Hi, we want our own story player for kids of 3 to 8, and I'd like you to take the hardware. It's a little robot's head that lives on the floor or a low table, so the child looks down at it. Each story comes on its own disc: lay it on top and the story starts, take it off and it stops. That has to work with no internet, and lifting the disc mustn't lift the player too. The face shows expressions and three picture choices. The child answers by pressing them, with a click they can feel, sometimes all three at once. Volume and chapter need controls that a three-year-old can work without looking. We want stereo sound, a 3.5 mm headphone socket, and home Wi-Fi for updates.

We plan 50,000 a year, sold only in our web shop at 79 euros, so aim for about 24 euros landed with one disc. Keep it within 125 mm wide, 115 deep and 110 high with the disc on, and under 350 g. It should play for ten hours on a charge; software expects an average draw of 0.85 W. It charges from USB-C, 5 V at 1 A. Indoor use, wiped with a damp cloth, never in the bath.

Carriers throw parcels about. Packaging will hold the shock at the player to 100 g, and it must arrive with nothing loose or rattling, because every return costs us the margin. At home it will also fall 70 cm off a table. For toy safety (EN 71), assume a child leans on any control with 70 N and pulls with 90 N on anything they can grip. No child gets at the battery, and nothing that comes off may fit the small-parts cylinder, 31.7 mm across.

# The design

**What the brief turns into**

- Energy: 0.85 W × 10 h = 8.5 Wh, or 2,300 mAh at 3.7 V.
- Hands: 70 N on each picture or control, 90 N outward on anything with an edge to grip.
- Parcel: at 100 g a 300 g player weighs 294 N, and every heavy part inside needs a hard seat.
- Disc: it carries its own story, is wider than 31.7 mm, and lifts off with less than the player's weight.

**Four choices that set the layout**

| Question | Chosen | Rejected, and why |
|---|---|---|
| Where the story lives | Memory in the disc, read through five spring contacts | A radio tag only names a story; a new one would need a download first |
| Pictures to press | Three moving keys, each with a small stock display | One touch panel across the 75 mm face gives no click and takes the 70 N on glass |
| Energy | One 18650 cell, 2,600 mAh | Two AA rechargeables hold only about 2 × 1.2 V × 2 Ah = 4.8 Wh |
| Housing split | Sloping seam through the knobs' axis, parallel to the face | A level seam at the knobs (z = 45) would cut the face opening in two |

The face leans back 33° toward a child looking down. The seam starts 12.5 mm up at the chin and ends 69.5 mm up at the rear. The upper shell therefore carries face and disc seat, and the lower shell carries cell, speakers and ports. Each forms half of the holes for the knobs' necks.

**Keys that must take a child's weight**

The stock 1.3 in and 0.96 in modules set the keys at 25.6 mm square and 25.6 × 12.4 mm; special glass wouldn't suit the price. Cap, display and carrier move as one by 1 mm on a 1.6 N long-travel switch, which closes after 0.6 mm. Each key has its own switch, so all three can register together.

A hard push goes round the glass: cap flange, carrier rim, ribs, then legs that land on the face board. An eye key's four legs are 1.65 mm across at the tip. Pushed at a corner, the key hinges on the opposite corner of its collar and loads the nearest leg with 70 × 31.8 / 23 = 97 N. That is 97 / 2.14 = 45 MPa, below the 60 or so at which polycarbonate yields. The mouth key has only two such legs: a push on its long edge, in line with one, can load that leg with 70 × 13.8 / 7.6 = 127 N, or 59 MPa, so they must be made thicker. The eye key's legs are only 4.5 mm off centre each way, so a press at a corner still moves the switch by 16.6 / (16.6 + 6.4) = 0.72 mm.

The caps end 2 mm below the plane of the face's rim. A flat fall on the face lands on the rim.

**Knobs that mustn't be pulled off**

Volume and chapter are fluted ear knobs, 28 mm across, on 9 mm encoders with detents. A press fit on the shaft is no safe answer to 90 N. A keeper is therefore cemented over each hub, with a 26 mm flange behind a 13.4 mm hole in the shells. The cement sees 90 N / 190 mm² = 0.5 MPa.

A 70 N push at the knob's outer end is hardest on the shaft's 4 mm neck. A slit shaft would bend there: where its 1 mm slit runs into the neck, the section's modulus in the weaker direction is 3.8 mm³, and 70 × 16.8 / 3.8 = 309 MPa is above the 276 at which the aluminium yields. The encoders therefore have shafts without a slit: the full neck has a modulus of 6.3 mm³, and 70 × 17.5 / 6.3 = 194 MPa stays below yield. A solid shaft doesn't spring, so the knob's bore is only 0.05 mm tighter than the knurl, and stretches by 0.05 / 6 = 0.8%. The push also puts 70 × 24.5 = 1.7 N·m into the frame's 3 mm cheek. The shells catch the knob only after 0.5 mm of give; until then shaft and cheek carry the push alone.

**A disc that finds its contacts**

The disc is an oval of 67 × 50 mm, about 12 mm thick. The oval fixes its direction, and magnets of alternating poles push it off if it is turned end for end. The seat's sloping wall centres the foot within 0.5 mm. The targets are 2.8 mm across and the plungers 1.3, which leaves 0.75 mm of error.

Two magnet pairs, 4 mm apart, pull an estimated 3.7 N. Less 5 × 0.3 N from the plungers, and with the disc's own weight, it lifts off at about 2.3 N. The player without its disc weighs about 2.8 N. The contact barrels end flush with the seat, so a disc slid in sideways meets only the plungers' domed tips.

**Holding the heavy parts in a thrown parcel**

The cell lies across the front, low down. A 4 mm foam pad, squeezed to 2.5 mm, presses it up against the frame's cheeks. The frame is a ribbed channel on six screws, and a bridge at its top embraces the two tall screw wells of the lower shell. Each 22 g speaker pulls 22 N at 100 g, or 5.4 N a screw. Sideways, the frame's stress at 100 g is estimated at 22 MPa, still to be tested.

Four 2.6 mm screws close the housing. If all 294 N hung on them evenly, each would carry 74 N.

**Materials and processes at 50,000 a year**

| Pieces | Material | Process and what it asks |
|---|---|---|
| Shells | ABS | Injection moulded; main walls from 2.2 mm, 0.6° draft inside the lower shell; slides for grilles, ports, face rim and chin |
| Frame | ABS | Injection moulded; cheeks open upward, slides form their outer sides |
| Face panel, knobs, keepers, power key, disc | ABS | Injection moulded, straight draw; the knobs' flutes lie along it |
| Key caps and carriers | PC | Injection moulded; caps tinted, so only the lit picture shows |
| Speaker and microphone boots | Silicone | Pressed in a mould |
| Feet | Nitrile rubber | Pressed in a mould |
| Cell pad | Foam | Die cut |
| Boards | FR4 | Etched, placed, reflowed |
| Power key's spring | Stainless steel | Coiled |

Bought: cell with protection circuit, displays, encoders, 36 mm speakers, switches, magnets, spring contacts, microphone, sockets and 34 thread-forming screws in two sizes.

**Leads and radio**

All sockets of the main board are on its top, where they can be reached with the housing open. Flat flex serves displays, face board and seat board; plugged leads serve the rest. The headphones' return has its own core, apart from the charging current. The main board's tongue reaches to the rear, so the radio's antenna can lie away from cell and magnets.

**Putting it together, and opening it again**

1. Build the keys into the face panel, then fit magnets, microphone, face unit and seat board to the upper shell, in that order.
2. Fit encoders, speakers, boots and knobs to the frame.
3. Put power key, port board, pad and cell into the lower shell, lower the frame over them and screw it down.
4. Plug the port lead into the port board, add the main board and plug the leads into its top, the cell's last. Connect the head's two flexes and test the player open.
5. Close the shells, drive four screws from below and bond a rubber foot into each screw well.

For service the feet are prised out and replaced.

**Check against the brief**

| Target | Verdict |
|---|---|
| 125 × 115 × 110 mm | Met: 112 × 102.5 × 96 with the disc on |
| Under 350 g | Met on estimate, 300 g with one disc; to be weighed |
| 10 h at 0.85 W | Met: 2.6 Ah × 3.7 V / 0.85 W = 11.3 h with a new cell, taking the 0.85 W as drawn from the cell. Missed once it has worn to 80%, with 9.1 h; to keep ten hours until then takes a 3,000 mAh cell |
| USB-C, 5 V 1 A | Met; the cell gets at most 0.6 A, so a full charge takes over 4 h |
| Starts and stops with the disc, no internet | No internet: met, the story is in the disc. Starting and stopping: to be tested with the software |
| Disc lifts without the player | Met on estimate, by about 0.5 N; to be tested |
| Three presses at once, with a click | Met: one switch a key, and one display each for expressions and pictures |
| Volume and chapter by feel | Met: one knob at each ear |
| Stereo, headphones | Met: a speaker at each side, a 3.5 mm jack at the back |
| Home Wi-Fi | To be tested; the radio module planned for the main board has 2.4 GHz only, so a 5 GHz-only network won't work |
| Indoors, damp cloth | To be tested; there are no water seals, and the seat has small gaps round its contacts |
| 70 N on keys and knobs | Keys: to be tested once the mouth key's legs are thicker; the face board's fixings decide. Knobs: the shaft stands it, with 194 MPa against 276; the frame's cheek is to be tested, with the shells' support. Power key: to be tested; it lies flush, but only its switch ends its travel, so it needs a hard stop, which isn't in the model yet |
| 90 N pull | To be tested; the cement sees 0.5 MPa of the several that solvent-cemented ABS holds, the shells' edge at the seam and the disc's welded lid are unproven |
| 100 g in the parcel, no rattle | To be tested; the 12 g disc pulls 12 N at 100 g and would leave its seat, so it travels in its own place in the box |
| 70 cm fall | To be tested, also for the disc's welded lid, which holds the magnets in |
| Cell out of reach | Met as built: four screws under bonded feet; after a fall, to be tested |
| Small parts | Met for the disc, 67 × 50 mm; knobs, key caps, power key and feet would fit the cylinder, so their hold is to be tested |
| 24 euros landed | Not costed; stock displays, one standard cell and moulded ABS serve it, but the sum must be done before tools are ordered |

Besides the changes named above, three weak spots stay open. The margin on disc lift is narrow: if the test fails, the 2.7 mm of seat over the magnets must grow. Please tell us whether a single Wi-Fi band will do, or the module must be dual-band. And only a workshop can change the cell, while EU rules ask from February 2027 for one that the user can replace, so the cell, which now lies under frame and main board, needs a screwed door of its own.

design.py (build123d, millimetres) builds the pieces and their assembly, and ends with product, the parts list, where each made piece names the folder of its shop programs. Its other words: bodies: what moves as one, the first standing still; joins: how the copies of a body hold; joints: a tree, each at 0 in the pose drawn; holds_by: the pair that keeps a setting, or hand, or load; loose: taken away before the rest moves; stops: copies that meet at the end of a range; followers: pushed along until they touch; springs: their two ends; cables: drawn only; order: each copy with the way it comes from, and how far; show: about six seconds of the product at work; yearly: how many are made in a year; spec: the ratings, loads, sizes and flows of such a product. Part 1 of 2:

FILE: design.py
"""Story box: a child's story player shaped like a robot's head, with three display keys, two ear knobs and a magnetic story disc."""

from functools import cache
from math import cos, hypot, radians, sin, sqrt, tan

from build123d import *


# Body
HALF, FRONT, BACK, BOTTOM, TOP = 45, -37, 62, 0.5, 86.5
FRONT_R, BACK_R, BOTTOM_R, TOP_R = 22, 30, 13, 17
WALL, FLOOR, DRAFT = 2.2, 2.8, 0.6  # wall, inside of the floor, draft of deep faces
LEAN, FACE_Y, FACE_Z = 33, -21, 56
SIN, COS = sin(radians(LEAN)), cos(radians(LEAN))
FACE = Plane((0, FACE_Y, FACE_Z), (1, 0, 0), (0, -COS, SIN))  # x across the face, y up it, z out of it
KNOB_Y, KNOB_Z, KNOB_PLAY = -1, 45, 0.5
KNOB_ROOT = HALF + KNOB_PLAY
SEAM_LOW, SEAM_HIGH, SEAM_LOW_R, SEAM_HIGH_R, SEAM_GAP = 12.5, 69.5, 30, 20, 0.1
SEAM_DEPTH = (KNOB_Y - FACE_Y) * COS - (KNOB_Z - FACE_Z) * SIN  # the seam runs through the knobs' axis, parallel to the face
LIP_HEIGHT, LIP_INSET, LIP_PLAY = 2, 1.15, 0.1
KNOB_HOLE, KNOB_WAY_FLARE = 13.4, 2  # both shells close round each knob's neck, and take a pull or a knock once its play is used up

# Sections of the head, parallel to the face: depth, half width, top, bottom, upper corner across and up, lower corner across and up
RIM_ROWS = [(0, 41.2, 34.5, -34.7, 19.7, 19.7, 19, 19), (0.2, 42.2, 35.6, -35.8, 20.7, 20.7, 20, 20), (0.7, 43.1, 36.5, -36.8, 21.5, 21.5, 20.8, 20.8),
            (1.5, 43.7, 37.25, -37.6, 22, 22, 21.3, 21.3), (2.6, 44.05, 38, -38.2, 22, 22.3, 21.6, 21.6), (3.9, 44.25, 38.9, -38.8, 21.2, 22.2, 21.8, 22),
            (5.4, 44.4, 39.85, -39.7, 19.9, 21.7, 21.9, 22.8), (7, 44.5, 40.9, -41.1, 18.7, 21.2, 22, 24.5), (8.6, 44.6, 41.95, -42.9, 17.8, 20.8, 22, 27.5),
            (10.2, 44.66, 43, -45.1, 17.3, 20.5, 22, 31.5), (11.8, 44.72, 44.03, -47.55, 17.1, 20.35, 22, 35.7), (13.4, 44.77, 45.07, -50, 17, 20.3, 22, 38.9)]
ROOM_ROWS = [(2.2, 41, 33.9, -34.5, 19, 19, 19, 19), (3.2, 41.9, 35.8, -36.1, 19.6, 20, 19.5, 19.6), (6.3, 42.25, 37.8, -37.3, 17.2, 19.2, 19.8, 21.3),
             (9, 42.4, 39.55, -39.9, 15.5, 18.1, 19.8, 26.5), (12, 42.5, 41.5, -43.8, 14.9, 17.7, 19.8, 33)]
BLEND_DEPTH, BLEND_NARROW = 15, 0.18  # where the rim has run out into the plain body

# Grilles
GRILLE_Y, GRILLE_Z, GRILLE_PITCH, GRILLE_HOLE, GRILLE_EDGE_HOLE = -0.5, 14, 4, 2, 1.3
GRILLE_FIRST = [0, 0, 1, 4, 5, 5, 6, 6, 6, 6, 6, 7]  # first column of each row, from the bottom
GRILLE_LAST = 12  # how far the holes run round the rear corner
DIMPLE, CORNER_DRAFT = 1.3, 12  # holes beside the speaker are blind; round the rear corner they taper, which blunts their edges

# Face
PANEL, PANEL_PLAY, DISH, DISH_DEPTH = (75.5, 62, 16.3), 0.2, (65.5, 52, 11.3), 3
PANEL_BACK, PANEL_SKIRT, PANEL_DEPTH, FORK_WIDTH, FORK_T = 5, 1.5, 10.6, 8, 1.8
BROW_SCREW, CHIN_SCREW = Plane((0, 9, 78), (1, 0, 0), (0, 0, -1)), Plane((0, -30.7, 20), (-1, 0, 0), (0, 1, 0))  # on the bosses' faces; y points to the panel
FORK_X = (-12, 12)
EYE, MOUTH, TROUGH, TROUGH_DEPTH, BEZEL = (25.6, 25.6, 7), (25.6, 12.4, 5.6), (60, 15.6, 7.2), 0.6, 1.3
KEY_X, EYE_Y, MOUTH_Y, KEY_TOP = 15.5, 8.8, -15.3, 2
KEYS = [(-KEY_X, EYE_Y, EYE), (KEY_X, EYE_Y, EYE), (KEY_X, MOUTH_Y, MOUTH)]
KEY_PLAY, KEY_STROKE, CAP_WALL, CAP_TOP, COLLAR_DEPTH, FLANGE = 0.22, 1, 1.2, 1.5, 5.4, 1
EYE_DISPLAY, MOUTH_DISPLAY, DISPLAY_T = (26.2, 29.2), (28, 13.5), 1.5  # stock 1.3 in and 0.96 in modules, whose lit areas (23.4 x 23.4, 21.7 x 10.8) fill the caps
EYE_SHIFT, MOUTH_SHIFT = (0, 1.5), (-1.1, 0)  # each module lies off its key's middle, toward the ledge with its driver chip
DISPLAY_PLAY, DISPLAY_GAP, CARRIER_WALL, CARRIER_FLOOR = 0.15, 0.3, 1.1, 1
DISPLAY_BACK = COLLAR_DEPTH + FLANGE + DISPLAY_GAP + DISPLAY_T
CARRIER_BACK = DISPLAY_BACK + CARRIER_FLOOR
CARRIER_RIB, CARRIER_RIB_HIGH, CARRIER_RIB_LOW, LUG_X, LUG_LENGTH = 1.1, 2.6, 0.8, 11.5, 3
# The legs stand close to the switch: a key that is pressed at its very edge hinges on the far side of its collar, and still moves the switch by 0.7
EYE_RIBS, MOUTH_RIBS = (4.5, 4.5), (5.5, 4.5)
EYE_LEGS, MOUTH_LEGS = [(a * EYE_RIBS[0], b * EYE_RIBS[1]) for a in (-1, 1) for b in (-1, 1)], [(a * MOUTH_RIBS[0], 0) for a in (-1, 1)]
EYE_TAIL, MOUTH_TAIL, TAIL_SLOT, TAIL_REACH = (0, 8), (-9, 0), (7.4, 1.8), 14  # where each display's flex passes through carrier and board, and how far its socket is from there
TAILS = [EYE_TAIL, EYE_TAIL, MOUTH_TAIL]
SWITCH_BODY, SWITCH_HEIGHT = 3, 4.6  # long-travel switch, 5 high when free: it holds its key out, and closes after 0.6 mm

# Knob: height, radius, depth of the flutes
KNOB_ROWS = [(0, 14.08, 0.02), (1.5, 14.05, 0.04), (3.3, 13.98, 0.08), (5.9, 13.78, 0.2), (7.9, 13.25, 0.26), (9.4, 12.25, 0.24), (10.2, 11.15, 0.14), (10.5, 10.5, 0.04)]
FLUTES, KNOB_DISH_R, KNOB_DISH = 60, 9.4, 1
SHAFT_D, SHAFT_LENGTH, BUSH_D, BUSH_LENGTH = 6, 20, 7, 7  # 9 mm encoder with M7 x 0.75 bush
KNURL_TEETH, KNURL_LENGTH = 18, 10
KNOB_FLOOR, KNOB_CEILING, KNOB_RIBS = 7.2, 8.2, 1.5  # inside of the dished end at its middle and its edge, and where the ribs end
ENCODER_DROP, ENCODER_LUG, ENCODER_PIN_BACK, ENCODER_PINS = 6.5, 6, 5, (-2.5, 0, 2.5)
KNOB_HUB, KNOB_GRIP, KNOB_LEAD, KNOB_SEAT = 9.2, 0.05, 5.5, 3.5  # hub, its interference on the solid knurl, lengths of the bore's lead-in and of its grip
KNOB_TAPER = 0.12  # the bore is so much wider at its mouth, and narrower at its floor
KEEPER_D, KEEPER_T, KEEPER_GAP = 26, 2, 0.05  # the flange that keeps a knob in, and the gap for its cement

# Seat and disc: both are ovals, and their profiles are given along the long axis
OVAL, SEAT_Y, SEAT_Z, SEAT_T, LIFT = 0.75, 27.5, 84, 2, 31.5
SEAT_PROFILE = [(23.3, 0), (23.8, 0.36), (24.4, 0.72), (25.2, 1.03), (26.4, 1.32), (28, 1.6), (31.5, 2.2), (35, 2.8)]  # it rises from the floor at 35 degrees, which centres the foot within 0.5
DISC_FOOT = [(22.8, 0), (24, 0.7), (24.7, 1.6), (25, 2.4)]
DISC_RIM = [(25, 2.4), (28, 2.7), (30.6, 3.25), (32.4, 4.2), (33.2, 5.2), (33.45, 6), (33.5, 6.7)]
DISC_BEAD = [DISC_RIM[-1], (33.43, 7.05), (33.25, 7.4), (33, 7.65)]  # the rim rounds over toward the lid
LID_EDGE, LID_TOP, LID_ROUND = 9, 12.3, 2.4  # heights of the dome, and the radius of its edge
PIP_X, PIP_Y, PIP_R = 23, 14.5, 2
DISC_FLOOR, DISC_LEDGE, LID_R, LID_T = 1.3, 5.7, 32.05, 1.5
DISC_HOLLOW = [(22.2, DISC_FLOOR), (23.3, 2.3), (23.9, 3.7), (29.3, 4.5), (30.9, DISC_LEDGE)]
DIRECTOR_R, DIRECTOR_HALF, DIRECTOR_HIGH, LID_PIN_GAP = 31.5, 0.35, 0.35, 0.1  # energy director of the lid's weld; the gap under its pins once it is welded
CONTACT_PITCH, CONTACT_Y, BARREL_D, PLUNGER_D, PLUNGER_OUT = 3.6, 4.3, 2.1, 1.3, 1  # the barrels end flush with the seat
CONTACTS = [(k * CONTACT_PITCH, CONTACT_Y) for k in range(-2, 3)]
TARGET_D, TARGET_FLANGE, PLUNGER_STROKE = 2.8, 3.2, 1.3  # the targets are flush with the disc's foot, so it slides over the plungers and presses each in by 1
MAGNET_D, MAGNET_T, MAGNET_X = 8, 3, 15  # their poles alternate, so a disc that is turned end for end is pushed off
MAGNET_SKIN = 2.7  # two pairs, 4 apart, pull 3.7 N against the plungers' 1.5: the disc lifts off with 2.3 N, and the player without it weighs 2.8
MIC_Y, MIC_HOLE = 1.5, 1
MIC_D, MIC_T, MIC_BOOT_D, MIC_BOOT_T = 4, 1.5, 5.4, 2.6

# Screws and their bosses
PILOT, BOSS_D, CLEAR, CASE_PILOT = 1.75, 4.8, 2.4, 2.05
FRONT_WELLS, FRONT_WELL_TOP = [(x, -21) for x in (-22, 22)], 8
REAR_WELLS, REAR_WELL_TOP = [(x, 43) for x in (-22, 22)], 64
WELL_D, WELL_WALL, WELL_FLOOR, WELL_DRAFT, FOOT_D, FOOT_SUNK, FOOT_SHANK = 6.6, 1.5, 2, 0.55, 9.2, 1, 2
ARM_WIDTH, ARM_TOP = 5.8, -35  # the arms that carry the front screws end below the face panel
ARM_UNDERSIDE = [(-24, FRONT_WELL_TOP), (FRONT + 3.4, SEAM_LOW + LIP_HEIGHT + 0.5), (FRONT + 1.5, SEAM_LOW + LIP_HEIGHT + 0.5)]

# Frame, speakers and cell
FRAME_Z, FRAME_T, FRAME_FRONT, FRAME_BACK, CHEEK_X, CHEEK_OUT = 8.5, 2, 5, 31, 30, 33
FRAME_SCREWS = [(side * x, y) for side in (-1, 1) for x, y in ((25, 10), (19, 26))]
FRAME_RIBS, RIB_T = [(5.8, 20), (14, 15), (22.2, 13.5), (30.2, 13.5)], 1.5  # across the floor: y, and the height of the top
TOE_X, TOE_Y, TOE_WIDTH, TOE_LENGTH, TOE_WEB = 35.6, -20.3, 7.4, 5.2, 1.2  # each cheek arches over the cell to a screw in front of it
TOE_SCREWS = [(side * TOE_X, TOE_Y) for side in (-1, 1)]
CHEEK_TOP, BRIDGE_FRONT, BRIDGE_DEPTH, RING_D, RING_PLAY = 54, 36.5, 7, 12.4, 0.25  # a bridge ties the cheeks' tops, and its rings embrace the rear wells
SPEAKER_X, SPEAKER_Y, SPEAKER_Z, SPEAKER_SIZE, SPEAKER_HOLES, SPEAKER_FLANGE, SPEAKER_RIM = 35, 27.5, 29.5, 36, 29, 1.5, 33
SPEAKER_SCREWS = [(a * SPEAKER_HOLES / 2, b * SPEAKER_HOLES / 2) for a in (-1, 1) for b in (-1, 1)]
BOOT_WALL, BOOT_LIP, BOOT_STRETCH, BOOT_TAB = 2, 0.8, 0.05, (1.4, 10)
BOOT_SQUEEZE = 0.25  # no more than the wall's draft gives: the boot passes the shell's rim freely, and is squeezed bit by bit as it goes down
CELL_D, CELL_LENGTH, CELL_Y, CELL_Z, SADDLE_X, PAD = 18.6, 68, -7, 14.6, 27, (44, 8, 4)  # 18650 cell with its protection board

# Boards, each with the places of what stands on it as x, y and turn
BOARD_T, DISC_BOARD_T, PIN_HOLE = 1.6, 0.8, 1
MAIN_Z, MAIN_HALF, MAIN_FRONT, MAIN_BACK, TONGUE_HALF, TONGUE_BACK = 56, 36.5, 7, 37.5, 16, 57
MAIN_SCREWS = [(x, y) for x in (-32.7, 32.7) for y in (11.5, 33.5)]
MAIN_FACE_FLEX, MAIN_SEAT_FLEX = (0, 11.5, 0), (17, 28, 90)
MAIN_CELL, MAIN_PORT, MAIN_ENCODERS = (12.5, 16, 180), (-13, 13.7, 0), [(x, 13.5, 180) for x in (-24.5, 24.5)]
MAIN_SPEAKERS = [(side * 31, 22.5, -side * 90) for side in (-1, 1)]
NOTCH_DEPTH, MAIN_NOTCHES = 2.6, [(MAIN_CELL[0], 7.6), (MAIN_PORT[0], 9.6), *[(x, 5.6) for x, _, _ in MAIN_ENCODERS]]  # the leads come up through the front edge: x, width
FACE_BOARD, FACE_BOARD_DEPTH = (75.4, 48, 8), CARRIER_BACK + SWITCH_HEIGHT
FACE_SCREWS = [(-34.7, 12.5), (34.7, 12.5), (34.7, -14.5), (-7, -11.5)]
DISPLAY_FLEXES = [*[(x, EYE_Y + EYE_TAIL[1] - TAIL_REACH, 180) for x in (-KEY_X, KEY_X)], (KEY_X + MOUTH_TAIL[0] + TAIL_REACH, MOUTH_Y, -90)]
FACE_FLEX = (0, -3, 180)
SEAT_BOARD, SEAT_BOARD_TOP, SEAT_SCREWS, SEAT_FLEX, SEAT_MIC = (42, 25, 3), 77, [(-6, -7), (6, -7)], (15.5, -1.5, 90), (-15.5, -4, 0)
PORT_Z, PORT_HALF, PORT_FRONT, PORT_BACK, PORT_SCREWS, PORT_LEAD = 16, 16.8, 33, 59, [(-12, 39), (12, 39)], (0, 38, 0)
USB_MOUTH, USB_SIZE, USB_LENGTH, USB_PLUG = 60.2, (8.94, 3.26), 7.35, (12.5, 6.5)  # USB Type-C receptacle, and the room for its plug's body
JACK_X, JACK_FACE, JACK_UP, JACK_NOSE, JACK_PEGS, JACK_PLUG = -11.5, 59, 2.5, 5, (1.5, 8.5), 9.6  # 3.5 mm headphone jack, and the room for its plug's body
POWER_X, POWER_UP, POWER_KEY, POWER_STROKE = 11.5, 4, (7, 4.6), 0.6
POWER_SWITCH_FACE, POWER_SWITCH_BODY, POWER_PLUNGER, POWER_TRAVEL = 54.6, 3.5, 3.35, 0.3  # the key stands 0.3 clear of the plunger
SPRING_WIRE, SPRING_D, SPRING_COILS, SPRING_FREE = 0.4, 4.8, 3, 4.6  # holds the power key out with 0.8 N
ENCODER_BOARD, ENCODER_LEAD = (16, 12, 1.5), (-7, 0, 90)  # measured from the middle pin
DISC_BOARD, DISC_BOARD_Z, DISC_RAILS, DISC_PIN_X = (19, 16, 1.5), 1.8, (-5, 1.4, 7.1), 7  # the last two rails lie either side of the targets
SH, PH = (1, 3, 2.9, 4.25, 1.8), (2, 5.95, 5, 6.6, 3.8)  # JST sockets: pitch, length beyond the pins, width, height; the plug's length beyond the pins
PLUG_OUT, FLEX_SOCKET = 2, (10.1, 5.7, 2)

PORT_TOP = PORT_Z + BOARD_T
BACK_INSIDE = BACK - WALL - (SEAM_HIGH + LIP_HEIGHT - PORT_TOP - POWER_UP) * tan(radians(DRAFT))
SPRING_FITTED = BACK_INSIDE - FLANGE - POWER_SWITCH_FACE
KNOB_MOUTH = CHEEK_X + SHAFT_LENGTH - KNURL_LENGTH - KNOB_ROOT  # the end of the hub, from the knob's root
UP = (Align.CENTER, Align.CENTER, Align.MIN)
DOWN = (Align.CENTER, Align.CENTER, Align.MAX)


def rounded(size, grow=0.0):
    """A rounded rectangle (width, height, radius), grown on every side."""
    with BuildSketch() as outline:
        RectangleRounded(size[0] + 2 * grow, size[1] + 2 * grow, size[2] + grow)
    return outline.sketch


def stack(*layers):
    """A solid through (height, outline) layers, straight from each to the next."""
    return Solid.make_loft([(Plane.XY.offset(z) * outline).wire() for z, outline in layers], ruled=True)


def peg(diameter, start, end, draft=DRAFT):
    """A round boss or cored hole along z: so wide at its start, and narrower toward its end."""
    plane = Plane((0, 0, start), z_dir=(0, 0, 1 if end > start else -1))
    return Solid.make_cone(diameter / 2, diameter / 2 - abs(end - start) * tan(radians(draft)), abs(end - start), plane)


def turned(*profile):
    """A round part from its (radius, height) outline."""
    with BuildPart() as part:
        with BuildSketch(Plane.XZ):
            Polygon(*profile, align=None)
        revolve(axis=Axis.Z)
    return part.part


def pilot(diameter, start, end):
    """The hole for a thread-forming screw, with its lead-in."""
    return peg(diameter, start, end, 0.5).fuse(peg(diameter + 0.5, start, start + (0.5 if end > start else -0.5), 35))


def plan(inset):
    """The body's outline seen from above."""
    with BuildSketch() as outline:
        with Locations((0, (FRONT + BACK) / 2)):
            Rectangle(2 * (HALF - inset), BACK - FRONT - 2 * inset)
        fillet(outline.vertices().group_by(Axis.Y)[0], FRONT_R - inset)
        fillet(outline.vertices().group_by(Axis.Y)[-1], BACK_R - inset)
    return outline.sketch


def prism(inset):
    """The plan, drawn up through the whole body."""
    return Solid.extrude((Plane.XY.offset(-30) * plan(inset)).face(), (0, 0, 130))


def section(depth, half, top, bottom, upper_x, upper_y, lower_x, lower_y):
    """One section of the head: four straight sides and four elliptic corners."""
    corners = [(upper_x, upper_y, half - upper_x, top - upper_y), (upper_x, upper_y, upper_x - half, top - upper_y),
               (lower_x, lower_y, lower_x - half, bottom + lower_y), (lower_x, lower_y, half - lower_x, bottom + lower_y)]
    arcs = [Edge.make_ellipse(a, b, Plane((x, y, -depth)), 90 * k, 90 * k + 90) for k, (a, b, x, y) in enumerate(corners)]
    return FACE * Wire([edge for a, b in zip(arcs, arcs[1:] + arcs[:1]) for edge in (a, Edge.make_line(a @ 1, b @ 0))])


def plain_section(depth, inset=0.0, narrow=0.0):
    """The section that the plain rounded body has at that depth behind the face."""
    upper, lower = TOP_R - inset, FRONT_R - inset
    top, bottom = (TOP - inset - FACE_Z + depth * SIN) / COS, (FRONT + inset - FACE_Y - depth * COS) / SIN
    return section(depth, HALF - inset - narrow, top, bottom, upper, upper / COS, lower, lower / SIN)


def crown(inset):
    """The plain rounded body behind the seam's slope."""
    with BuildPart() as body:
        extrude(Plane.XY.offset(-20) * plan(inset), TOP - inset + 20)
        fillet(body.edges().group_by(Axis.Z)[-1], TOP_R - inset)
        split(bisect_by=FACE.offset(-SEAM_DEPTH), keep=Keep.BOTTOM)
    return body.part


def oval(rings, ruled=True):
    """An oval body through rings of (half length, height)."""
    return Solid.make_loft([Wire.make_ellipse(r, r * OVAL, Plane.XY.offset(z)) for r, z in rings], ruled)


def seat(under=0.0):
    """The dish that takes the disc; with under, the underside of its wall."""
    rings = [(r + under / 4, z - under) for r, z in SEAT_PROFILE]
    return oval(rings, ruled=False).fuse(oval([rings[-1], (rings[-1][0], 5)])).moved(Location((0, SEAT_Y, SEAT_Z)))


@cache
def head():
    """The outside of the head: the face's rim, running out into the rounded body."""
    blend = plain_section(BLEND_DEPTH, narrow=BLEND_NARROW)
    with BuildPart() as body:
        add(crown(0))
        add(Solid.make_loft([blend, plain_section(SEAM_DEPTH)], ruled=True))
        add(Solid.make_loft([*(section(*row) for row in RIM_ROWS), blend]))
    return body.part


@cache
def head_room():
    """The room inside the upper shell."""
    sections = [*(section(*row) for row in ROOM_ROWS), plain_section(BLEND_DEPTH, WALL, BLEND_NARROW), plain_section(SEAM_DEPTH, WALL)]
    with BuildPart() as room:
        add(crown(WALL))
        add(Solid.make_loft(sections, ruled=True))
        add(seat(SEAT_T), mode=Mode.SUBTRACT)
    return room.part


def below_seam(shift=0.0):
    """All that lies on the lower shell's side of the seam, or of a line so far above it."""
    low, high = [(FACE_Y + (SEAM_DEPTH - shift + (z + shift - FACE_Z) * SIN) / COS, z + shift) for z in (SEAM_LOW, SEAM_HIGH)]
    with BuildPart() as side:
        with BuildSketch(Plane.YZ) as profile:
            Polygon((-120, -60), (140, -60), (140, high[1]), high, low, (-120, low[1]), align=None)
            fillet(profile.vertices().sort_by_distance((*low, 0))[0], SEAM_LOW_R - shift)
            fillet(profile.vertices().sort_by_distance((*high, 0))[0], SEAM_HIGH_R + shift)
        extrude(amount=120, both=True)
    return side.part


def knob_way(way):
    """A shell's half of the holes for the knobs' necks. It opens straight up (1) or down (-1), as the shells close, and the knobs hide it"""
    radius, reach = KNOB_HOLE / 2, 25
    mouth = radius + reach * tan(radians(KNOB_WAY_FLARE))
    with BuildPart() as notch:
        with BuildSketch(Plane.YZ), Locations((KNOB_Y, KNOB_Z)):
            Circle(radius)
            Polygon(*[(-radius, 0), (radius, 0), (mouth, way * reach), (-mouth, way * reach)][::way], align=None)
        extrude(amount=2 * HALF, both=True)
    return notch.part


def rebate():
    """The step in the upper shell that takes the lower shell's lip."""
    return prism(LIP_INSET - LIP_PLAY) & below_seam(LIP_HEIGHT + 0.2)


def face_opening():
    return FACE * stack((0, rounded(PANEL, PANEL_PLAY)), (-3, rounded(PANEL, PANEL_PLAY + 0.06)))


def top_holes():
    """The holes for the five contacts, and the microphone's pinhole."""
    contacts = [peg(BARREL_D + 0.5, SEAT_Z - SEAT_T, SEAT_Z, 4).moved(Location((x, SEAT_Y + y))) for x, y in CONTACTS]
    return [*contacts, peg(MIC_HOLE + 0.1, TOP - WALL, TOP + 0.5, 1).moved(Location((0, MIC_Y)))]


def chin_arm():
    """A channel that reaches back from the chin, over the lower shell's lip, to a front screw"""
    y = FRONT_WELLS[0][1]
    with BuildPart() as arm:
        with BuildSketch(Plane.XY.offset(FRONT_WELL_TOP)):
            with Locations((0, y)):
                Circle(ARM_WIDTH / 2)
                Trapezoid(ARM_WIDTH + 40 * tan(radians(1)), 20, 89, align=(Align.CENTER, Align.MAX))
        extrude(amount=22)
        with BuildSketch(Plane.YZ):
            Polygon((ARM_UNDERSIDE[0][0], 0), *ARM_UNDERSIDE, (FRONT + 0.8, 20), (FRONT - 2, 24), (FRONT - 2, 40), (-60, 40), (-60, 0), align=None)
        extrude(amount=ARM_WIDTH, both=True, mode=Mode.SUBTRACT)
        top = Plane(FACE.origin + FACE.y_dir * ARM_TOP, z_dir=FACE.y_dir)
        split(bisect_by=top, keep=Keep.BOTTOM)
        with BuildPart(mode=Mode.SUBTRACT):
            with BuildSketch(Plane.XY.offset(FRONT_WELL_TOP)):
                with Locations((0, y - 8)):
                    Rectangle(ARM_WIDTH - 2.8, 10)
            extrude(amount=16, taper=DRAFT)
            split(bisect_by=top.offset(-1.6), keep=Keep.BOTTOM)
        with Locations((0, y)):
            add(pilot(CASE_PILOT, FRONT_WELL_TOP, FRONT_WELL_TOP + 8), mode=Mode.SUBTRACT)
    return arm.part


def make_upper_shell():
    magnets, ceiling = [(x, SEAT_Y) for x in (-MAGNET_X, MAGNET_X)], TOP - WALL
    with BuildPart() as shell:
        add(head())
        add(head_room(), mode=Mode.SUBTRACT)
        add(below_seam(SEAM_GAP), mode=Mode.SUBTRACT)
        add(rebate(), mode=Mode.SUBTRACT)
        add(knob_way(-1), mode=Mode.SUBTRACT)
        add(face_opening(), mode=Mode.SUBTRACT)

        # Bosses for the face panel
        with Locations(BROW_SCREW, CHIN_SCREW), Locations([(x, 0) for x in FORK_X]):
            add(peg(BOSS_D + 0.1, -6.5, 0, 1))
            add(pilot(PILOT, 0, -5.3), mode=Mode.SUBTRACT)

        # Arms and posts for the case screws
        with Locations([(x, 0) for x, _ in FRONT_WELLS]):
            add(chin_arm())
        with Locations(REAR_WELLS):
            add(peg(5.8, ceiling + 0.4, REAR_WELL_TOP))
            add(pilot(CASE_PILOT, REAR_WELL_TOP, ceiling - 1), mode=Mode.SUBTRACT)

        # Seat, with magnet pockets and bosses for its board
        add(seat(), mode=Mode.SUBTRACT)
        with Locations(magnets):
            add(peg(MAGNET_D + 3, SEAT_Z - 1, SEAT_BOARD_TOP, 1))
            add(peg(MAGNET_D + 0.45, SEAT_BOARD_TOP, SEAT_Z - MAGNET_SKIN), mode=Mode.SUBTRACT)
        with Locations((0, SEAT_Y)):
            with Locations(SEAT_SCREWS):
                add(peg(BOSS_D + 0.2, SEAT_Z - 1, SEAT_BOARD_TOP, 1))
                add(pilot(PILOT, SEAT_BOARD_TOP, SEAT_Z - 1.4), mode=Mode.SUBTRACT)

        # Microphone pocket
        with Locations((0, MIC_Y)):
            add(peg(MIC_BOOT_D + 2.2, ceiling + 0.2, ceiling - MIC_BOOT_T))
            add(peg(MIC_BOOT_D, ceiling - MIC_BOOT_T - 1, ceiling), mode=Mode.SUBTRACT)
        add(top_holes(), mode=Mode.SUBTRACT)
    return shell.part


@cache
def base_room(grow=0.0):
    """The room inside the lower shell, or one so much wider."""
    rim = SEAM_HIGH + LIP_HEIGHT
    with BuildPart() as room:
        extrude(Plane.XY.offset(rim + 5) * plan(WALL - grow - 5 * tan(radians(DRAFT))), rim + 5 - FLOOR, dir=(0, 0, -1), taper=DRAFT)
        fillet(room.edges().group_by(Axis.Z)[0], BOTTOM_R - 2.5)
    return room.part


def grille_holes():
    """The holes of the right grille: open in front of the speaker, blind beside it, smaller along the border."""
    spots = {(column, row) for row, first in enumerate(GRILLE_FIRST) for column in range(first, GRILLE_LAST + 1)}
    for column, row in sorted(spots):
        y, z = GRILLE_Y + column * GRILLE_PITCH, GRILLE_Z + row * GRILLE_PITCH
        inner = {(column - 1, row), (column + 1, row), (column, row - 1), (column, row + 1)} <= spots
        skin = HALF - BACK_R + sqrt(BACK_R**2 - max(y - BACK + BACK_R, 0) ** 2)
        depth = 5 if hypot(y - SPEAKER_Y, z - SPEAKER_Z) < SPEAKER_RIM / 2 - 1 else DIMPLE
        draft = CORNER_DRAFT if depth == DIMPLE and y > BACK - BACK_R + GRILLE_PITCH else 1
        yield Plane((skin, y, z), z_dir=(1, 0, 0)) * peg((GRILLE_HOLE if inner else GRILLE_EDGE_HOLE) + 2 * tan(radians(draft)), 1, -depth, draft)


def well(top):
    """The way for a case screw: the foot's recess, the shaft for the driver and the hole for the shank."""
    return peg(FOOT_D + 0.2, BOTTOM, BOTTOM + FOOT_SUNK, 3).fuse(peg(WELL_D, BOTTOM + FOOT_SUNK, top - WELL_FLOOR, WELL_DRAFT), peg(2.9, top - WELL_FLOOR, top))


def make_lower_shell():
    back = Plane((0, BACK, PORT_TOP), (1, 0, 0), (0, -1, 0))
    with BuildPart() as shell:
        extrude(Plane.XY.offset(BOTTOM) * plan(0), TOP)
        fillet(shell.edges().group_by(Axis.Z)[0], BOTTOM_R)
        add(below_seam(LIP_HEIGHT), mode=Mode.INTERSECT)
        add(prism(-1) - prism(LIP_INSET) - below_seam(), mode=Mode.SUBTRACT)  # leaves the lip
        add(base_room(), mode=Mode.SUBTRACT)
        add(knob_way(1), mode=Mode.SUBTRACT)

        # Wells for the case screws, closed by the feet
        for wells, top in ((FRONT_WELLS, FRONT_WELL_TOP), (REAR_WELLS, REAR_WELL_TOP)):
            with Locations(wells):
                add(peg(WELL_D + 2 * WELL_WALL, FLOOR - 0.6, top, WELL_DRAFT))
                add(well(top), mode=Mode.SUBTRACT)

        # Bosses for the frame and the port board
        for screws, root, floor, top in ((FRAME_SCREWS, FLOOR - 0.5, FLOOR, FRAME_Z), (TOE_SCREWS, FLOOR + 0.1, FLOOR + 0.6, FRAME_Z), (PORT_SCREWS, FLOOR - 0.5, FLOOR, PORT_Z)):
            with Locations(screws):
                add(peg(BOSS_D + 0.2, root, top))
                add(pilot(PILOT, top, floor), mode=Mode.SUBTRACT)

        # Saddles and end stops for the cell, ribs under the ports
        with BuildPart():
            with BuildSketch(Plane.XY.offset(FLOOR - 0.5)):
                with Locations([(x, CELL_Y + 1) for x in (-SADDLE_X, SADDLE_X)]):
                    Rectangle(1.4, CELL_D + 0.6)
                with Locations([(side * (CELL_LENGTH / 2 + 5.4), CELL_Y) for side in (-1, 1)]):
                    Rectangle(9.6, 1.4)
            extrude(amount=CELL_Z - FLOOR - 3, taper=DRAFT)
            with BuildSketch(Plane.XY.offset(FLOOR - 0.5)):
                with Locations([(x, PORT_BACK - 1) for x in (-6, 6)]):
                    Rectangle(1.5, 7)
            extrude(amount=PORT_Z - FLOOR + 0.5, taper=DRAFT)
            with Locations(Location((0, CELL_Y, CELL_Z), (0, 90, 0))):
                Cylinder(CELL_D / 2 + 0.15, CELL_LENGTH, mode=Mode.SUBTRACT)
            with BuildPart(mode=Mode.INTERSECT) as inside:
                extrude(Plane.XY.offset(BOTTOM + 1) * plan(1.5), TOP)
                fillet(inside.edges().group_by(Axis.Z)[0], BOTTOM_R - 1.3)

        # USB-C socket, headphone jack and power key in the back
        with BuildSketch(back):
            with Locations((0, USB_SIZE[1] / 2)):
                SlotOverall(USB_SIZE[0] + 0.5, USB_SIZE[1] + 0.5)
            with Locations((JACK_X, JACK_UP)):
                Circle(JACK_NOSE / 2 + 0.25)
            with Locations((POWER_X, POWER_UP)):
                SlotOverall(POWER_KEY[0] + 0.5, POWER_KEY[1] + 0.5)
        extrude(amount=3.2, taper=DRAFT, mode=Mode.SUBTRACT)
        with BuildSketch(back):
            with Locations((USB_PLUG[0] / 2 + 0.25, USB_SIZE[1] / 2)):
                RectangleRounded(USB_PLUG[0] / 2 + 0.25 - JACK_X, USB_PLUG[1] + 0.5, 0.8, align=(Align.MAX, Align.CENTER))
            with Locations((JACK_X, JACK_UP)):
                Circle(JACK_PLUG / 2)
        extrude(amount=BACK - USB_MOUTH - 0.1, taper=2, mode=Mode.SUBTRACT)

        holes = list(grille_holes())
        add(holes + [hole.mirror(Plane.YZ) for hole in holes], mode=Mode.SUBTRACT)  # the left grille mirrors the right
    return shell.part


def panel_room():
    """The hollow behind the face panel."""
    return stack((-PANEL_DEPTH, rounded(PANEL, 0.15 - PANEL_SKIRT)), (-2.6, rounded(PANEL, -PANEL_SKIRT))) - stack((-2.5, rounded(PANEL, -PANEL_SKIRT - 1)), (-PANEL_BACK, rounded(DISH, 0.5)))


def key_opening(size):
    return stack((-DISH_DEPTH - 0.8, rounded(size, KEY_PLAY)), (-COLLAR_DEPTH, rounded(size, KEY_PLAY + 0.045)))


def make_face_panel():
    with BuildPart() as panel:
        add(stack((0, rounded(PANEL)), (-PANEL_DEPTH, rounded(PANEL, 0.11))))
        add(panel_room(), mode=Mode.SUBTRACT)

        # Bosses for the face board, beside the keys' carriers
        with Locations(FACE_SCREWS):
            add(peg(BOSS_D, -2.4, -FACE_BOARD_DEPTH))
            add(pilot(PILOT, -FACE_BOARD_DEPTH, -PANEL_BACK), mode=Mode.SUBTRACT)

        # Dish and trough
        add(stack((0, rounded(PANEL, -0.6)), (-DISH_DEPTH, rounded(DISH))), mode=Mode.SUBTRACT)
        fillet(panel.edges().filter_by_position(Axis.Z, -DISH_DEPTH - 0.01, -DISH_DEPTH + 0.01).filter_by(Plane.XY), 4)
        with Locations((0, MOUTH_Y)):
            add(stack((-DISH_DEPTH, rounded(TROUGH)), (-DISH_DEPTH - TROUGH_DEPTH, rounded(TROUGH, -BEZEL + 0.2))), mode=Mode.SUBTRACT)

        # Key openings with their bezels and guide collars
        for x, y, size in KEYS:
            with Locations((x, y)):
                add(stack((-PANEL_BACK + 0.5, rounded(size, KEY_PLAY + 1.3)), (-COLLAR_DEPTH, rounded(size, KEY_PLAY + 1.2))))
                add(key_opening(size), mode=Mode.SUBTRACT)
                add(stack((-DISH_DEPTH, rounded(size, KEY_PLAY + (BEZEL if size is EYE else 0.3))), (-DISH_DEPTH - 0.8, rounded(size, KEY_PLAY))), mode=Mode.SUBTRACT)

        # Forks for the screws into the shell
        with BuildPart():
            for plane in (BROW_SCREW, CHIN_SCREW):
                with BuildSketch(FACE.location.inverse() * plane.location):
                    for x in FORK_X:
                        with Locations((x, 4.5)):
                            RectangleRounded(FORK_WIDTH, 14, 0.6)
                        with Locations((x, -2)):
                            SlotCenterToCenter(4, CLEAR, rotation=90, mode=Mode.SUBTRACT)
                extrude(amount=FORK_T)
            extrude(rounded(PANEL, -0.7), -2 * PANEL_DEPTH, mode=Mode.SUBTRACT)
    return panel.part


def cap_room(size):
    return stack((-COLLAR_DEPTH - FLANGE, rounded(size, -CAP_WALL)), (-KEY_TOP - CAP_TOP, rounded(size, -CAP_WALL - 0.08)))


def tray(display, shift, grow=0.0):
    """The outline that a cap's flange and its carrier share, round the display."""
    wall = DISPLAY_PLAY + CARRIER_WALL
    return Pos(*shift) * rounded((display[0] + 2 * wall, display[1] + 2 * wall, wall + 0.2), grow)


def lugs(display, shift, grow=0.0):
    """Four lugs on the carrier's rim, which locate the cap by notches in its flange."""
    with BuildSketch() as outline:
        with Locations(shift), GridLocations(2 * LUG_X, display[1] + 2 * DISPLAY_PLAY + CARRIER_WALL, 2, 2):
            Rectangle(LUG_LENGTH + 2 * grow, CARRIER_WALL + 2 * grow)
    return outline.sketch


def key_cap(size, display, shift):
    with BuildPart() as cap:
        add(stack((-COLLAR_DEPTH, rounded(size)), (-KEY_TOP, rounded(size, -0.06))))
        fillet(cap.edges().group_by(Axis.Z)[-1], 0.9)

        # The flange keeps the key in and covers the display's border
        with BuildSketch(Plane.XY.offset(-COLLAR_DEPTH)):
            add(tray(display, shift))
            add(lugs(display, shift, 0.1), mode=Mode.SUBTRACT)
        extrude(amount=-FLANGE)
        add(cap_room(size), mode=Mode.SUBTRACT)
    return cap.part


def tail_slot(tail, grow=0.0):
    """The way for a display's flex, lying across the line to its key's middle."""
    return Pos(*tail) * Rot(0, 0, 90 if tail[0] else 0) * rounded((*TAIL_SLOT, 0.6), grow)


def key_carrier(display, shift, tail, ribs, legs):
    """A tray that closes a cap from behind. The display lies free of the cap, the floor works the switch, and ribs lead a hard push round the glass to the legs"""
    rim, deep, shallow = -COLLAR_DEPTH - FLANGE, -CARRIER_BACK - CARRIER_RIB_HIGH, -CARRIER_BACK - CARRIER_RIB_LOW
    with BuildPart() as carrier:
        extrude(Plane.XY.offset(-CARRIER_BACK) * tray(display, shift), CARRIER_BACK - COLLAR_DEPTH - 0.2, taper=DRAFT)
        extrude(Plane.XY.offset(-DISPLAY_BACK) * tray(display, shift, -CARRIER_WALL), DISPLAY_BACK - COLLAR_DEPTH, taper=-DRAFT, mode=Mode.SUBTRACT)
        extrude(Plane.XY.offset(rim) * (tray(display, shift, 1) - lugs(display, shift)), FLANGE, mode=Mode.SUBTRACT)
        extrude(Plane.XY.offset(-CARRIER_BACK) * tail_slot(tail), CARRIER_FLOOR, mode=Mode.SUBTRACT)

        for along, plane in enumerate((Plane.XZ, Plane.YZ)):
            start, end = [shift[along] + side * (display[along] / 2 + CARRIER_WALL) for side in (-1, 1)]
            knee = ribs[along] + 1.2
            for side in (-1, 1):
                with BuildSketch(plane.offset(side * ribs[1 - along])):
                    Polygon((start, -CARRIER_BACK), (start, shallow), (-knee, deep), (knee, deep), (end, shallow), (end, -CARRIER_BACK), align=None)
                extrude(amount=CARRIER_RIB / 2, both=True)
        with Locations(legs):
            add(peg(1.9, -CARRIER_BACK, KEY_STROKE - FACE_BOARD_DEPTH, 2))
    return carrier.part


def make_eye_cap():
    return key_cap(EYE, EYE_DISPLAY, EYE_SHIFT)


def make_mouth_cap():
    return key_cap(MOUTH, MOUTH_DISPLAY, MOUTH_SHIFT)


def make_eye_carrier():
    return key_carrier(EYE_DISPLAY, EYE_SHIFT, EYE_TAIL, EYE_RIBS, EYE_LEGS)


def make_mouth_carrier():
    return key_carrier(MOUTH_DISPLAY, MOUTH_SHIFT, MOUTH_TAIL, MOUTH_RIBS, MOUTH_LEGS)


def fluted(height, radius, depth):
    """One section of the knob."""
    spot = lambda r, k: Vector(r * cos(radians(360 * k / FLUTES)), r * sin(radians(360 * k / FLUTES)), height)
    return Wire([Edge.make_three_point_arc(spot(radius - depth, k), spot(radius, k + 0.5), spot(radius - depth, k + 1)) for k in range(FLUTES)])


def knob_room():
    with BuildPart() as room:
        with BuildSketch(Plane.XZ) as profile:
            Polygon((0, 0), (11.5, 0), (11.35, KNOB_CEILING), (8.5, KNOB_CEILING), (0, KNOB_FLOOR), align=None)
            fillet(profile.vertices().sort_by_distance((11.35, KNOB_CEILING, 0))[0], 1.5)
        revolve(axis=Axis.Z)
    return room.part


def knob_hub(grow=0.0):
    return peg(KNOB_HUB + 2 * grow, KNOB_CEILING + 0.4, KNOB_MOUTH, 1)


def splined(diameter):
    """The section of the knob's bore, with a spline for each groove of the shaft."""
    with BuildSketch() as outline:
        Circle(diameter / 2)
        with PolarLocations(diameter / 2 + 0.2, KNURL_TEETH):
            RegularPolygon(0.5, 4, mode=Mode.SUBTRACT)
    return outline.sketch


def make_knob():
    end, bore = KNOB_ROWS[-1][0], SHAFT_D - KNOB_GRIP
    dish_radius = (KNOB_DISH_R**2 + KNOB_DISH**2) / (2 * KNOB_DISH)
    with BuildPart() as knob:
        add(Solid.make_loft([fluted(*row) for row in KNOB_ROWS]))
        with Locations(Location((0, 0, end - KNOB_DISH + dish_radius))):
            Sphere(dish_radius, mode=Mode.SUBTRACT)
        add(knob_room(), mode=Mode.SUBTRACT)

        # Hub and ribs; the bore grips a 6 mm shaft with 18 teeth, whose end stops on a cross. The splines run on to the floor, so the core draws out
        add(knob_hub())
        with BuildSketch(Plane.XY.offset(KNOB_CEILING + 0.4)):
            with PolarLocations(7.8, 4, 45):
                Rectangle(8.2, 1.2)
        extrude(amount=KNOB_RIBS - KNOB_CEILING - 0.4, taper=DRAFT)
        add(stack((KNOB_MOUTH, splined(bore + KNOB_TAPER)), (KNOB_MOUTH + KNOB_LEAD, splined(bore)), (KNOB_MOUTH + KNOB_LEAD + KNOB_SEAT, splined(bore)),
                  (KNOB_FLOOR, splined(bore - KNOB_TAPER))), mode=Mode.SUBTRACT)
        with BuildSketch(Plane.XY.offset(KNOB_FLOOR + 0.9)):
            with PolarLocations(0, 2, angular_range=180):
                Rectangle(SHAFT_D + 0.5, 1.2)
        extrude(amount=KNOB_MOUTH + KNURL_LENGTH - KNOB_FLOOR - 0.9, taper=1)
        add(peg(SHAFT_D + 0.8, KNOB_MOUTH, KNOB_MOUTH + 1, 40), mode=Mode.SUBTRACT)
    return knob.part


def make_knob_keeper():
    """Cemented over the knob's hub, up to its ribs: the neck runs in the shells' hole and the flange lies behind their walls, so the knob can't be pulled off"""
    with BuildPart() as keeper:
        add(peg(KNOB_HOLE - 2 * KNOB_PLAY + 0.1, KNOB_MOUTH, KNOB_RIBS, 1))
        add(peg(KEEPER_D, KNOB_MOUTH, KNOB_MOUTH + KEEPER_T, 2))
        fillet(keeper.faces().filter_by(Plane.XY).sort_by(Axis.Z)[1].inner_wires()[0].edges(), 0.3)
        add(knob_hub(KEEPER_GAP), mode=Mode.SUBTRACT)
        chamfer(keeper.faces().sort_by(Axis.Z)[-1].inner_wires()[0].edges(), 0.3)
    return keeper.part


def frame_room():
    """The room between the frame's cheeks; its sides pass through CHEEK_X at the knobs' axis."""
    lean, low, high = tan(radians(0.55)), FRAME_Z + FRAME_T, MAIN_Z + 1
    half = lambda z: CHEEK_X + 0.02 + (z - KNOB_Z) * lean
    with BuildPart() as room:
        with BuildSketch(Plane.XZ) as profile:
            Polygon((-half(low), low), (half(low), low), (half(high), high), (-half(high), high), align=None)
            fillet(profile.vertices().group_by(Axis.Y)[0], 1)
        extrude(amount=80, both=True)
    return room.part


def bridge_room():
    """The room under the bridge, which widens downward."""
    with BuildPart() as room:
        with BuildSketch(Plane.XY.offset(CHEEK_TOP)), Locations((0, BRIDGE_FRONT)):
            Rectangle(2 * CHEEK_X + 0.3, 20, align=(Align.CENTER, Align.MIN))
        extrude(amount=FRAME_Z - CHEEK_TOP, taper=-DRAFT)
    return room.part


def make_frame():
    """A ribbed channel, closed at the top by a bridge. Its cheeks strap the cell down and carry speakers, encoders and main board"""
    cheek, rear, toe = Plane.YZ.offset(CHEEK_X - 1), SPEAKER_Y + SPEAKER_SIZE / 2, TOE_Y - TOE_WIDTH / 2
    behind_face = lambda depth, z: (FACE_Y + (depth + (z - FACE_Z) * SIN) / COS, z)
    with BuildPart() as frame:
        with BuildSketch(cheek) as outline:
            Polygon((toe, FRAME_Z), (rear, FRAME_Z), (rear, CHEEK_TOP), behind_face(17, CHEEK_TOP), behind_face(17, 42), behind_face(19, 30), (toe, CELL_Z), align=None)
            fillet(outline.vertices().sort_by_distance((*behind_face(17, CHEEK_TOP), 0))[0], 3)
            with Locations((CELL_Y, CELL_Z)):
                Circle(CELL_D / 2, mode=Mode.SUBTRACT)
                Trapezoid(CELL_D + 0.7, 10, 88, align=(Align.CENTER, Align.MAX), mode=Mode.SUBTRACT)
            with Locations((MAIN_SPEAKERS[1][1], CHEEK_TOP)):
                RectangleRounded(6, 5, 1, mode=Mode.SUBTRACT)  # way for the speaker's lead
        extrude(amount=CHEEK_OUT - CHEEK_X + 1)

        # Toe, with a web each side of its screw
        with Locations((CHEEK_OUT, TOE_Y, FRAME_Z)):
            Box(TOE_LENGTH, TOE_WIDTH, FRAME_T, align=(Align.MIN, Align.CENTER, Align.MIN))
        for side in (-1, 1):
            with BuildSketch(Plane.XZ.offset(side * (TOE_WIDTH - TOE_WEB) / 2 - TOE_Y)):
                Polygon((CHEEK_OUT, FRAME_Z), (CHEEK_OUT + TOE_LENGTH, FRAME_Z), (CHEEK_OUT + TOE_LENGTH, FRAME_Z + FRAME_T), (CHEEK_OUT, CELL_Z), align=None)
            extrude(amount=TOE_WEB / 2, both=True)

        # Speaker seat
        seat_plane = Plane((CHEEK_OUT, SPEAKER_Y, SPEAKER_Z), (0, 1, 0), (1, 0, 0))
        with Locations(seat_plane):
            add(peg(SPEAKER_RIM + 1.4, 0, SPEAKER_X - CHEEK_OUT, 1))
            add(peg(SPEAKER_RIM - 1.6, SPEAKER_X - CHEEK_OUT, -4), mode=Mode.SUBTRACT)
            with Locations(SPEAKER_SCREWS):
                add(peg(BOSS_D, 0, SPEAKER_X - CHEEK_OUT, 1))
                add(pilot(PILOT, SPEAKER_X - CHEEK_OUT, -4), mode=Mode.SUBTRACT)
        with BuildSketch(seat_plane):
            for x, y in SPEAKER_SCREWS:
                with Locations(Location((0.87 * x, 0.87 * y), 45 if x * y > 0 else -45)):
                    Rectangle(2.4, 3.4)
        extrude(amount=SPEAKER_X - CHEEK_OUT)

        # Holes for the encoder's M7 bush and its lug
        with BuildSketch(cheek):
            with Locations((KNOB_Y, KNOB_Z)):
                Circle(BUSH_D / 2 + 0.1)
                with Locations((0, -ENCODER_LUG)):
                    Rectangle(2.3, 1.1)
        extrude(amount=5, taper=-1, mode=Mode.SUBTRACT)

        # Bosses for the main board
        for x, y in MAIN_SCREWS[2:]:
            with BuildSketch(Plane((CHEEK_X - 1, y, MAIN_Z - 3.4), (0, 1, 0), (1, 0, 0))):
                Rectangle(BOSS_D + 0.3, 8)
            extrude(amount=x - CHEEK_X + 1 + BOSS_D / 2, taper=1)
            with Locations((x, y)):
                add(pilot(PILOT, MAIN_Z, MAIN_Z - 5.8), mode=Mode.SUBTRACT)
        split(bisect_by=Plane.XY.offset(MAIN_Z), keep=Keep.BOTTOM)
        mirror(about=Plane.YZ)

        with Locations((0, (FRAME_FRONT + FRAME_BACK) / 2, FRAME_Z)):
            Box(2 * CHEEK_X, FRAME_BACK - FRAME_FRONT, FRAME_T + 1, align=UP)
        add(frame_room(), mode=Mode.SUBTRACT)
        for y, top in FRAME_RIBS:
            with BuildSketch(Plane.XY.offset(FRAME_Z + FRAME_T)), Locations((0, y)):
                Rectangle(2 * CHEEK_X + 1, RIB_T)
            extrude(amount=top - FRAME_Z - FRAME_T, taper=1)
        with Locations(FRAME_SCREWS + TOE_SCREWS):
            add(peg(CLEAR + 0.1, FRAME_Z, FRAME_Z + FRAME_T), mode=Mode.SUBTRACT)

        # Bridge: a web from cheek to cheek through two rings, each braced to its cheek by a deck
        (ring_x, ring_y), under = REAR_WELLS[1], CHEEK_TOP - BRIDGE_DEPTH
        well_d = WELL_D + 2 * WELL_WALL - 2 * (under - FLOOR) * tan(radians(WELL_DRAFT))
        add(bridge_room(), mode=Mode.SUBTRACT)
        with BuildSketch(Plane.XY.offset(CHEEK_TOP)), Locations((0, ring_y)):
            Rectangle(2 * CHEEK_X + 2, FRAME_T)
        extrude(amount=-BRIDGE_DEPTH, taper=1)
        with BuildSketch(Plane.XY.offset(CHEEK_TOP)), Locations((0, rear)), GridLocations(ring_x + CHEEK_X + 1, 0, 2, 1):
            Rectangle(CHEEK_X + 1 - ring_x, rear - BRIDGE_FRONT - 1.5, align=(Align.CENTER, Align.MAX))
        extrude(amount=-FRAME_T)
        with Locations(REAR_WELLS):
            add(peg(RING_D, CHEEK_TOP, under, 1))
            add(peg(well_d + 2 * RING_PLAY, under, CHEEK_TOP), mode=Mode.SUBTRACT)
            add(peg(well_d + 2 * RING_PLAY + 1.2, under, under + 1.2, 30), mode=Mode.SUBTRACT)
    return frame.part


def make_power_key():
    """Stands on its flange, which lies against the inside of the back wall. It ends flush, so the shell takes a fall; a fingertip's hard push still ends on the switch"""
    with BuildPart() as key:
        with BuildSketch():
            SlotOverall(*POWER_KEY)
        extrude(amount=BACK - BACK_INSIDE, taper=1)
        fillet(key.edges().group_by(Axis.Z)[-1], 0.6)
        with BuildSketch():
            SlotOverall(POWER_KEY[0] + 2, POWER_KEY[1] + 2)
        extrude(amount=-FLANGE)
        with BuildSketch(Plane.XY.offset(-FLANGE)):
            SlotOverall(POWER_KEY[0] - 2.6, POWER_KEY[1] - 2.6)
        extrude(amount=2.3, taper=1, mode=Mode.SUBTRACT)
    return key.part


def make_power_spring():
    """Lies round the switch's plunger, between the switch and the key's flange"""
    with BuildPart() as spring:
        Cylinder(SPRING_D / 2, SPRING_FITTED, align=UP)
        Cylinder(SPRING_D / 2 - SPRING_WIRE, SPRING_FITTED, align=UP, mode=Mode.SUBTRACT)
    return spring.part


def disc_room():
    return oval(DISC_HOLLOW).fuse(oval([(LID_R + 0.25, DISC_LEDGE), (LID_R + 0.3, DISC_BEAD[-1][1])]))


def make_disc_base():
    with BuildPart() as base:
        add(oval(DISC_FOOT, ruled=False))
        add(oval(DISC_RIM, ruled=False))
        add(oval(DISC_BEAD, ruled=False))
        with GridLocations(2 * PIP_X, 2 * PIP_Y, 2, 2), Locations(Location((0, 0, 2.2 + PIP_R), (90, 0, 90))):
            Sphere(PIP_R)
        add(disc_room(), mode=Mode.SUBTRACT)

        # Magnet pockets, rails that the board is bonded to, and holes for the targets
        with Locations([(x, 0) for x in (-MAGNET_X, MAGNET_X)]):
            add(peg(MAGNET_D + 2.4, DISC_FLOOR - 0.3, DISC_FLOOR + MAGNET_T - 0.5, 1))
            add(peg(MAGNET_D + 0.35, DISC_FLOOR + MAGNET_T, DISC_FLOOR), mode=Mode.SUBTRACT)
        with Locations([(0, y, DISC_BOARD_Z) for y in DISC_RAILS]):
            Box(DISC_BOARD[0] - 2, 1.4, DISC_BOARD_Z - DISC_FLOOR, align=DOWN)
        with Locations(CONTACTS):
            Cylinder(TARGET_D / 2 + 0.1, DISC_FLOOR, align=UP, mode=Mode.SUBTRACT)
    return base.part

def dome(top):
    """The oval crown of the lid: part of an ellipse, turned about the disc's long axis."""
    rise = LID_TOP - LID_EDGE
    radius = ((LID_R * OVAL) ** 2 + rise**2) / (2 * rise)
    with BuildPart() as crown_of_lid:
        with BuildSketch(Plane.XY.offset(top - radius)):
            Ellipse(radius / OVAL, radius)
            with Locations((0, 10)):
                Rectangle(3 * LID_R, radius, align=(Align.CENTER, Align.MIN), mode=Mode.INTERSECT)
        revolve(axis=Axis((0, 0, top - radius), (1, 0, 0)), revolution_arc=180)
    return crown_of_lid.part


def lid_room():
    return oval([(LID_R - 2, DISC_LEDGE), (LID_R - 2.2, LID_TOP)]) & dome(LID_TOP - LID_T)


def make_disc_lid():
    """Stands on its energy director, as moulded; welding melts that away and sinks the lid by its height"""
    inside, edge, gap = LID_TOP - LID_T + 0.2, DISC_LEDGE + DIRECTOR_HIGH, DIRECTOR_HIGH + LID_PIN_GAP
    with BuildPart() as lid:
        add(oval([(LID_R, edge), (LID_R - 0.1, LID_TOP + 1)]) & dome(LID_TOP))
        fillet(lid.faces().sort_by(Axis.Z)[-1].edges(), LID_ROUND)
        add(lid_room(), mode=Mode.SUBTRACT)
        add(oval([(DIRECTOR_R + 0.08, DISC_LEDGE), (DIRECTOR_R + DIRECTOR_HALF, edge)]) - oval([(DIRECTOR_R - 0.08, DISC_LEDGE), (DIRECTOR_R - DIRECTOR_HALF, edge)]))

        # Pins over the magnets, and over the board on both sides of its targets, back the adhesive up. The horn's force doesn't pass through them
        with Locations([(x, 0) for x in (-MAGNET_X, MAGNET_X)]):
            add(peg(1.8, inside, DISC_FLOOR + MAGNET_T + gap, 1))
        with Locations([(x, y) for x in (-DISC_PIN_X, DISC_PIN_X) for y in DISC_RAILS[1:]]):
            add(peg(1.8, inside, DISC_BOARD_Z + DISC_BOARD_T + gap, 1))
    return lid.part


def make_right_boot():
    """Grips the speaker's rim, clocked by a tab at the flange's front edge; it tapers to a narrow lip, which follows the shell and seals round the grille"""
    bore, edge = SPEAKER_RIM / 2 * (1 - BOOT_STRETCH), SPEAKER_SIZE / 2
    with BuildPart() as boot:
        add(turned((0, 0), (bore + BOOT_WALL, 0), (bore + BOOT_WALL, 2), (bore + BOOT_LIP, 5.5), (bore + BOOT_LIP, 10), (0, 10)))
        with Locations((-edge - BOOT_TAB[0], 0)):
            Box(4, BOOT_TAB[1], BOOT_TAB[0], align=(Align.MIN, Align.CENTER, Align.MIN))
            Box(*BOOT_TAB, SPEAKER_FLANGE, align=(Align.MIN, Align.CENTER, Align.MAX))
        Cylinder(bore, 10, align=UP, mode=Mode.SUBTRACT)
        add(Plane(BOOTS[1]).to_local_coords(base_room(BOOT_SQUEEZE)), mode=Mode.INTERSECT)
    return boot.part


def make_left_boot():
    with BuildPart() as boot:
        add(make_right_boot())
        mirror(about=Plane.XZ, mode=Mode.REPLACE)
    return boot.part


def make_microphone_boot():
    with BuildPart() as boot:
        Cylinder(MIC_BOOT_D / 2 + 0.1, MIC_BOOT_T, align=DOWN)
        with Locations((0, 0, -MIC_BOOT_T)):
            Cylinder(MIC_D / 2 * (1 - BOOT_STRETCH), MIC_T, align=UP, mode=Mode.SUBTRACT)
        Cylinder(0.7, MIC_BOOT_T, align=DOWN, mode=Mode.SUBTRACT)
    return boot.part


def make_foot():
    """Plugs a screw's well, bonded at shoulder and shank. Its head fills the recess and leaves no gap for a nail"""
    shoulder, shank = BOTTOM + FOOT_SUNK, WELL_D / 2 - 0.06
    with BuildPart() as foot:
        with BuildSketch(Plane.XZ) as profile:
            Polygon((0, 0), (FOOT_D / 2, 0), (FOOT_D / 2, shoulder), (shank, shoulder), (shank, shoulder + FOOT_SHANK - 0.3), (shank - 0.3, shoulder + FOOT_SHANK), (0, shoulder + FOOT_SHANK), align=None)
            fillet(profile.vertices().sort_by_distance((FOOT_D / 2, 0, 0))[0], 0.7)
        revolve(axis=Axis.Z)
        add(peg(3, shoulder + FOOT_SHANK, shoulder, 3), mode=Mode.SUBTRACT)
    return foot.part


def make_cell_pad():
    with BuildPart() as pad:
        extrude(rounded((*PAD[:2], 1)), PAD[2])
    return pad.part


def board(outline, holes, diameter=CLEAR, thickness=BOARD_T, pins=()):
    """A bare circuit board"""
    with BuildPart() as plate:
        with BuildSketch():
            add(outline)
            for spots, size in ((holes, diameter), (pins, PIN_HOLE)):
                if spots:
                    with Locations(spots):
                        Circle(size / 2, mode=Mode.SUBTRACT)
        extrude(amount=thickness)
    return plate.part


def make_main_board():
    with BuildSketch() as outline:
        with Locations((0, MAIN_FRONT)):
            Rectangle(2 * MAIN_HALF, MAIN_BACK - MAIN_FRONT, align=(Align.CENTER, Align.MIN))
            Rectangle(2 * TONGUE_HALF, TONGUE_BACK - MAIN_FRONT, align=(Align.CENTER, Align.MIN))
        fillet(outline.vertices(), 2)
        for x, width in MAIN_NOTCHES:
            with Locations((x, MAIN_FRONT)):
                RectangleRounded(width, 2 * NOTCH_DEPTH, 1, mode=Mode.SUBTRACT)
    return board(outline.sketch, MAIN_SCREWS)


def make_face_board():
    with BuildSketch() as outline:
        add(rounded(FACE_BOARD))
        for (x, y, _), tail in zip(KEYS, TAILS):
            add(Pos(x, y) * tail_slot(tail, 0.5), mode=Mode.SUBTRACT)
    return board(outline.sketch, FACE_SCREWS)


def make_seat_board():
    return board(rounded(SEAT_BOARD), SEAT_SCREWS, pins=CONTACTS)


def make_port_board():
    with BuildSketch() as outline:
        with Locations((0, (PORT_FRONT + PORT_BACK) / 2)):
            RectangleRounded(2 * PORT_HALF, PORT_BACK - PORT_FRONT, 2)
        with Locations([(JACK_X, JACK_FACE - behind) for behind in JACK_PEGS]):
            Circle(0.75, mode=Mode.SUBTRACT)
    return board(outline.sketch, PORT_SCREWS)


def make_encoder_board():
    return board(Pos(ENCODER_PIN_BACK - 1 - ENCODER_BOARD[0] / 2, 0) * rounded(ENCODER_BOARD), (), pins=[(0, y) for y in ENCODER_PINS])


def make_disc_board():
    return board(rounded(DISC_BOARD), (), thickness=DISC_BOARD_T, pins=CONTACTS)




def make_screw(d, length, head_d, head_t):
    return turned((0, -length), (0.1 * d, -length), (d / 2, 0.8 * d - length), (d / 2, 0), (head_d / 2, 0), (head_d / 2, 0.58 * head_t), (head_d / 3, head_t), (0.3 * d, head_t), (0, 0.3 * head_t))


def make_magnet():
    with BuildPart() as magnet:
        Cylinder(MAGNET_D / 2, MAGNET_T, align=UP)
        chamfer(magnet.edges().filter_by(GeomType.CIRCLE), 0.2)
    return magnet.part


def make_speaker():
    with BuildPart() as speaker:
        with BuildSketch():
            RectangleRounded(SPEAKER_SIZE, SPEAKER_SIZE, 3.5)
            with Locations(SPEAKER_SCREWS):
                Circle(CLEAR / 2, mode=Mode.SUBTRACT)
        extrude(amount=SPEAKER_FLANGE)
        add(turned((0, -13), (9.5, -13), (10, -12.5), (10, -6.5), (11.5, -6), (15.2, -1.5), (15.2, 0), (SPEAKER_RIM / 2, 0), (SPEAKER_RIM / 2, SPEAKER_FLANGE + 2), (0, SPEAKER_FLANGE + 2)))
        add(turned((0, -0.5), (3, -1), (5, -2.2), (12.3, 1.8), (13.2, 2.8), (14.3, 2.8), (15.2, 2), (15.2, 4), (0, 4)), mode=Mode.SUBTRACT)  # cone and surround
        with Locations((0, -13, -7.5)):
            Box(7, 1.2, 7)  # terminal strip
    return speaker.part
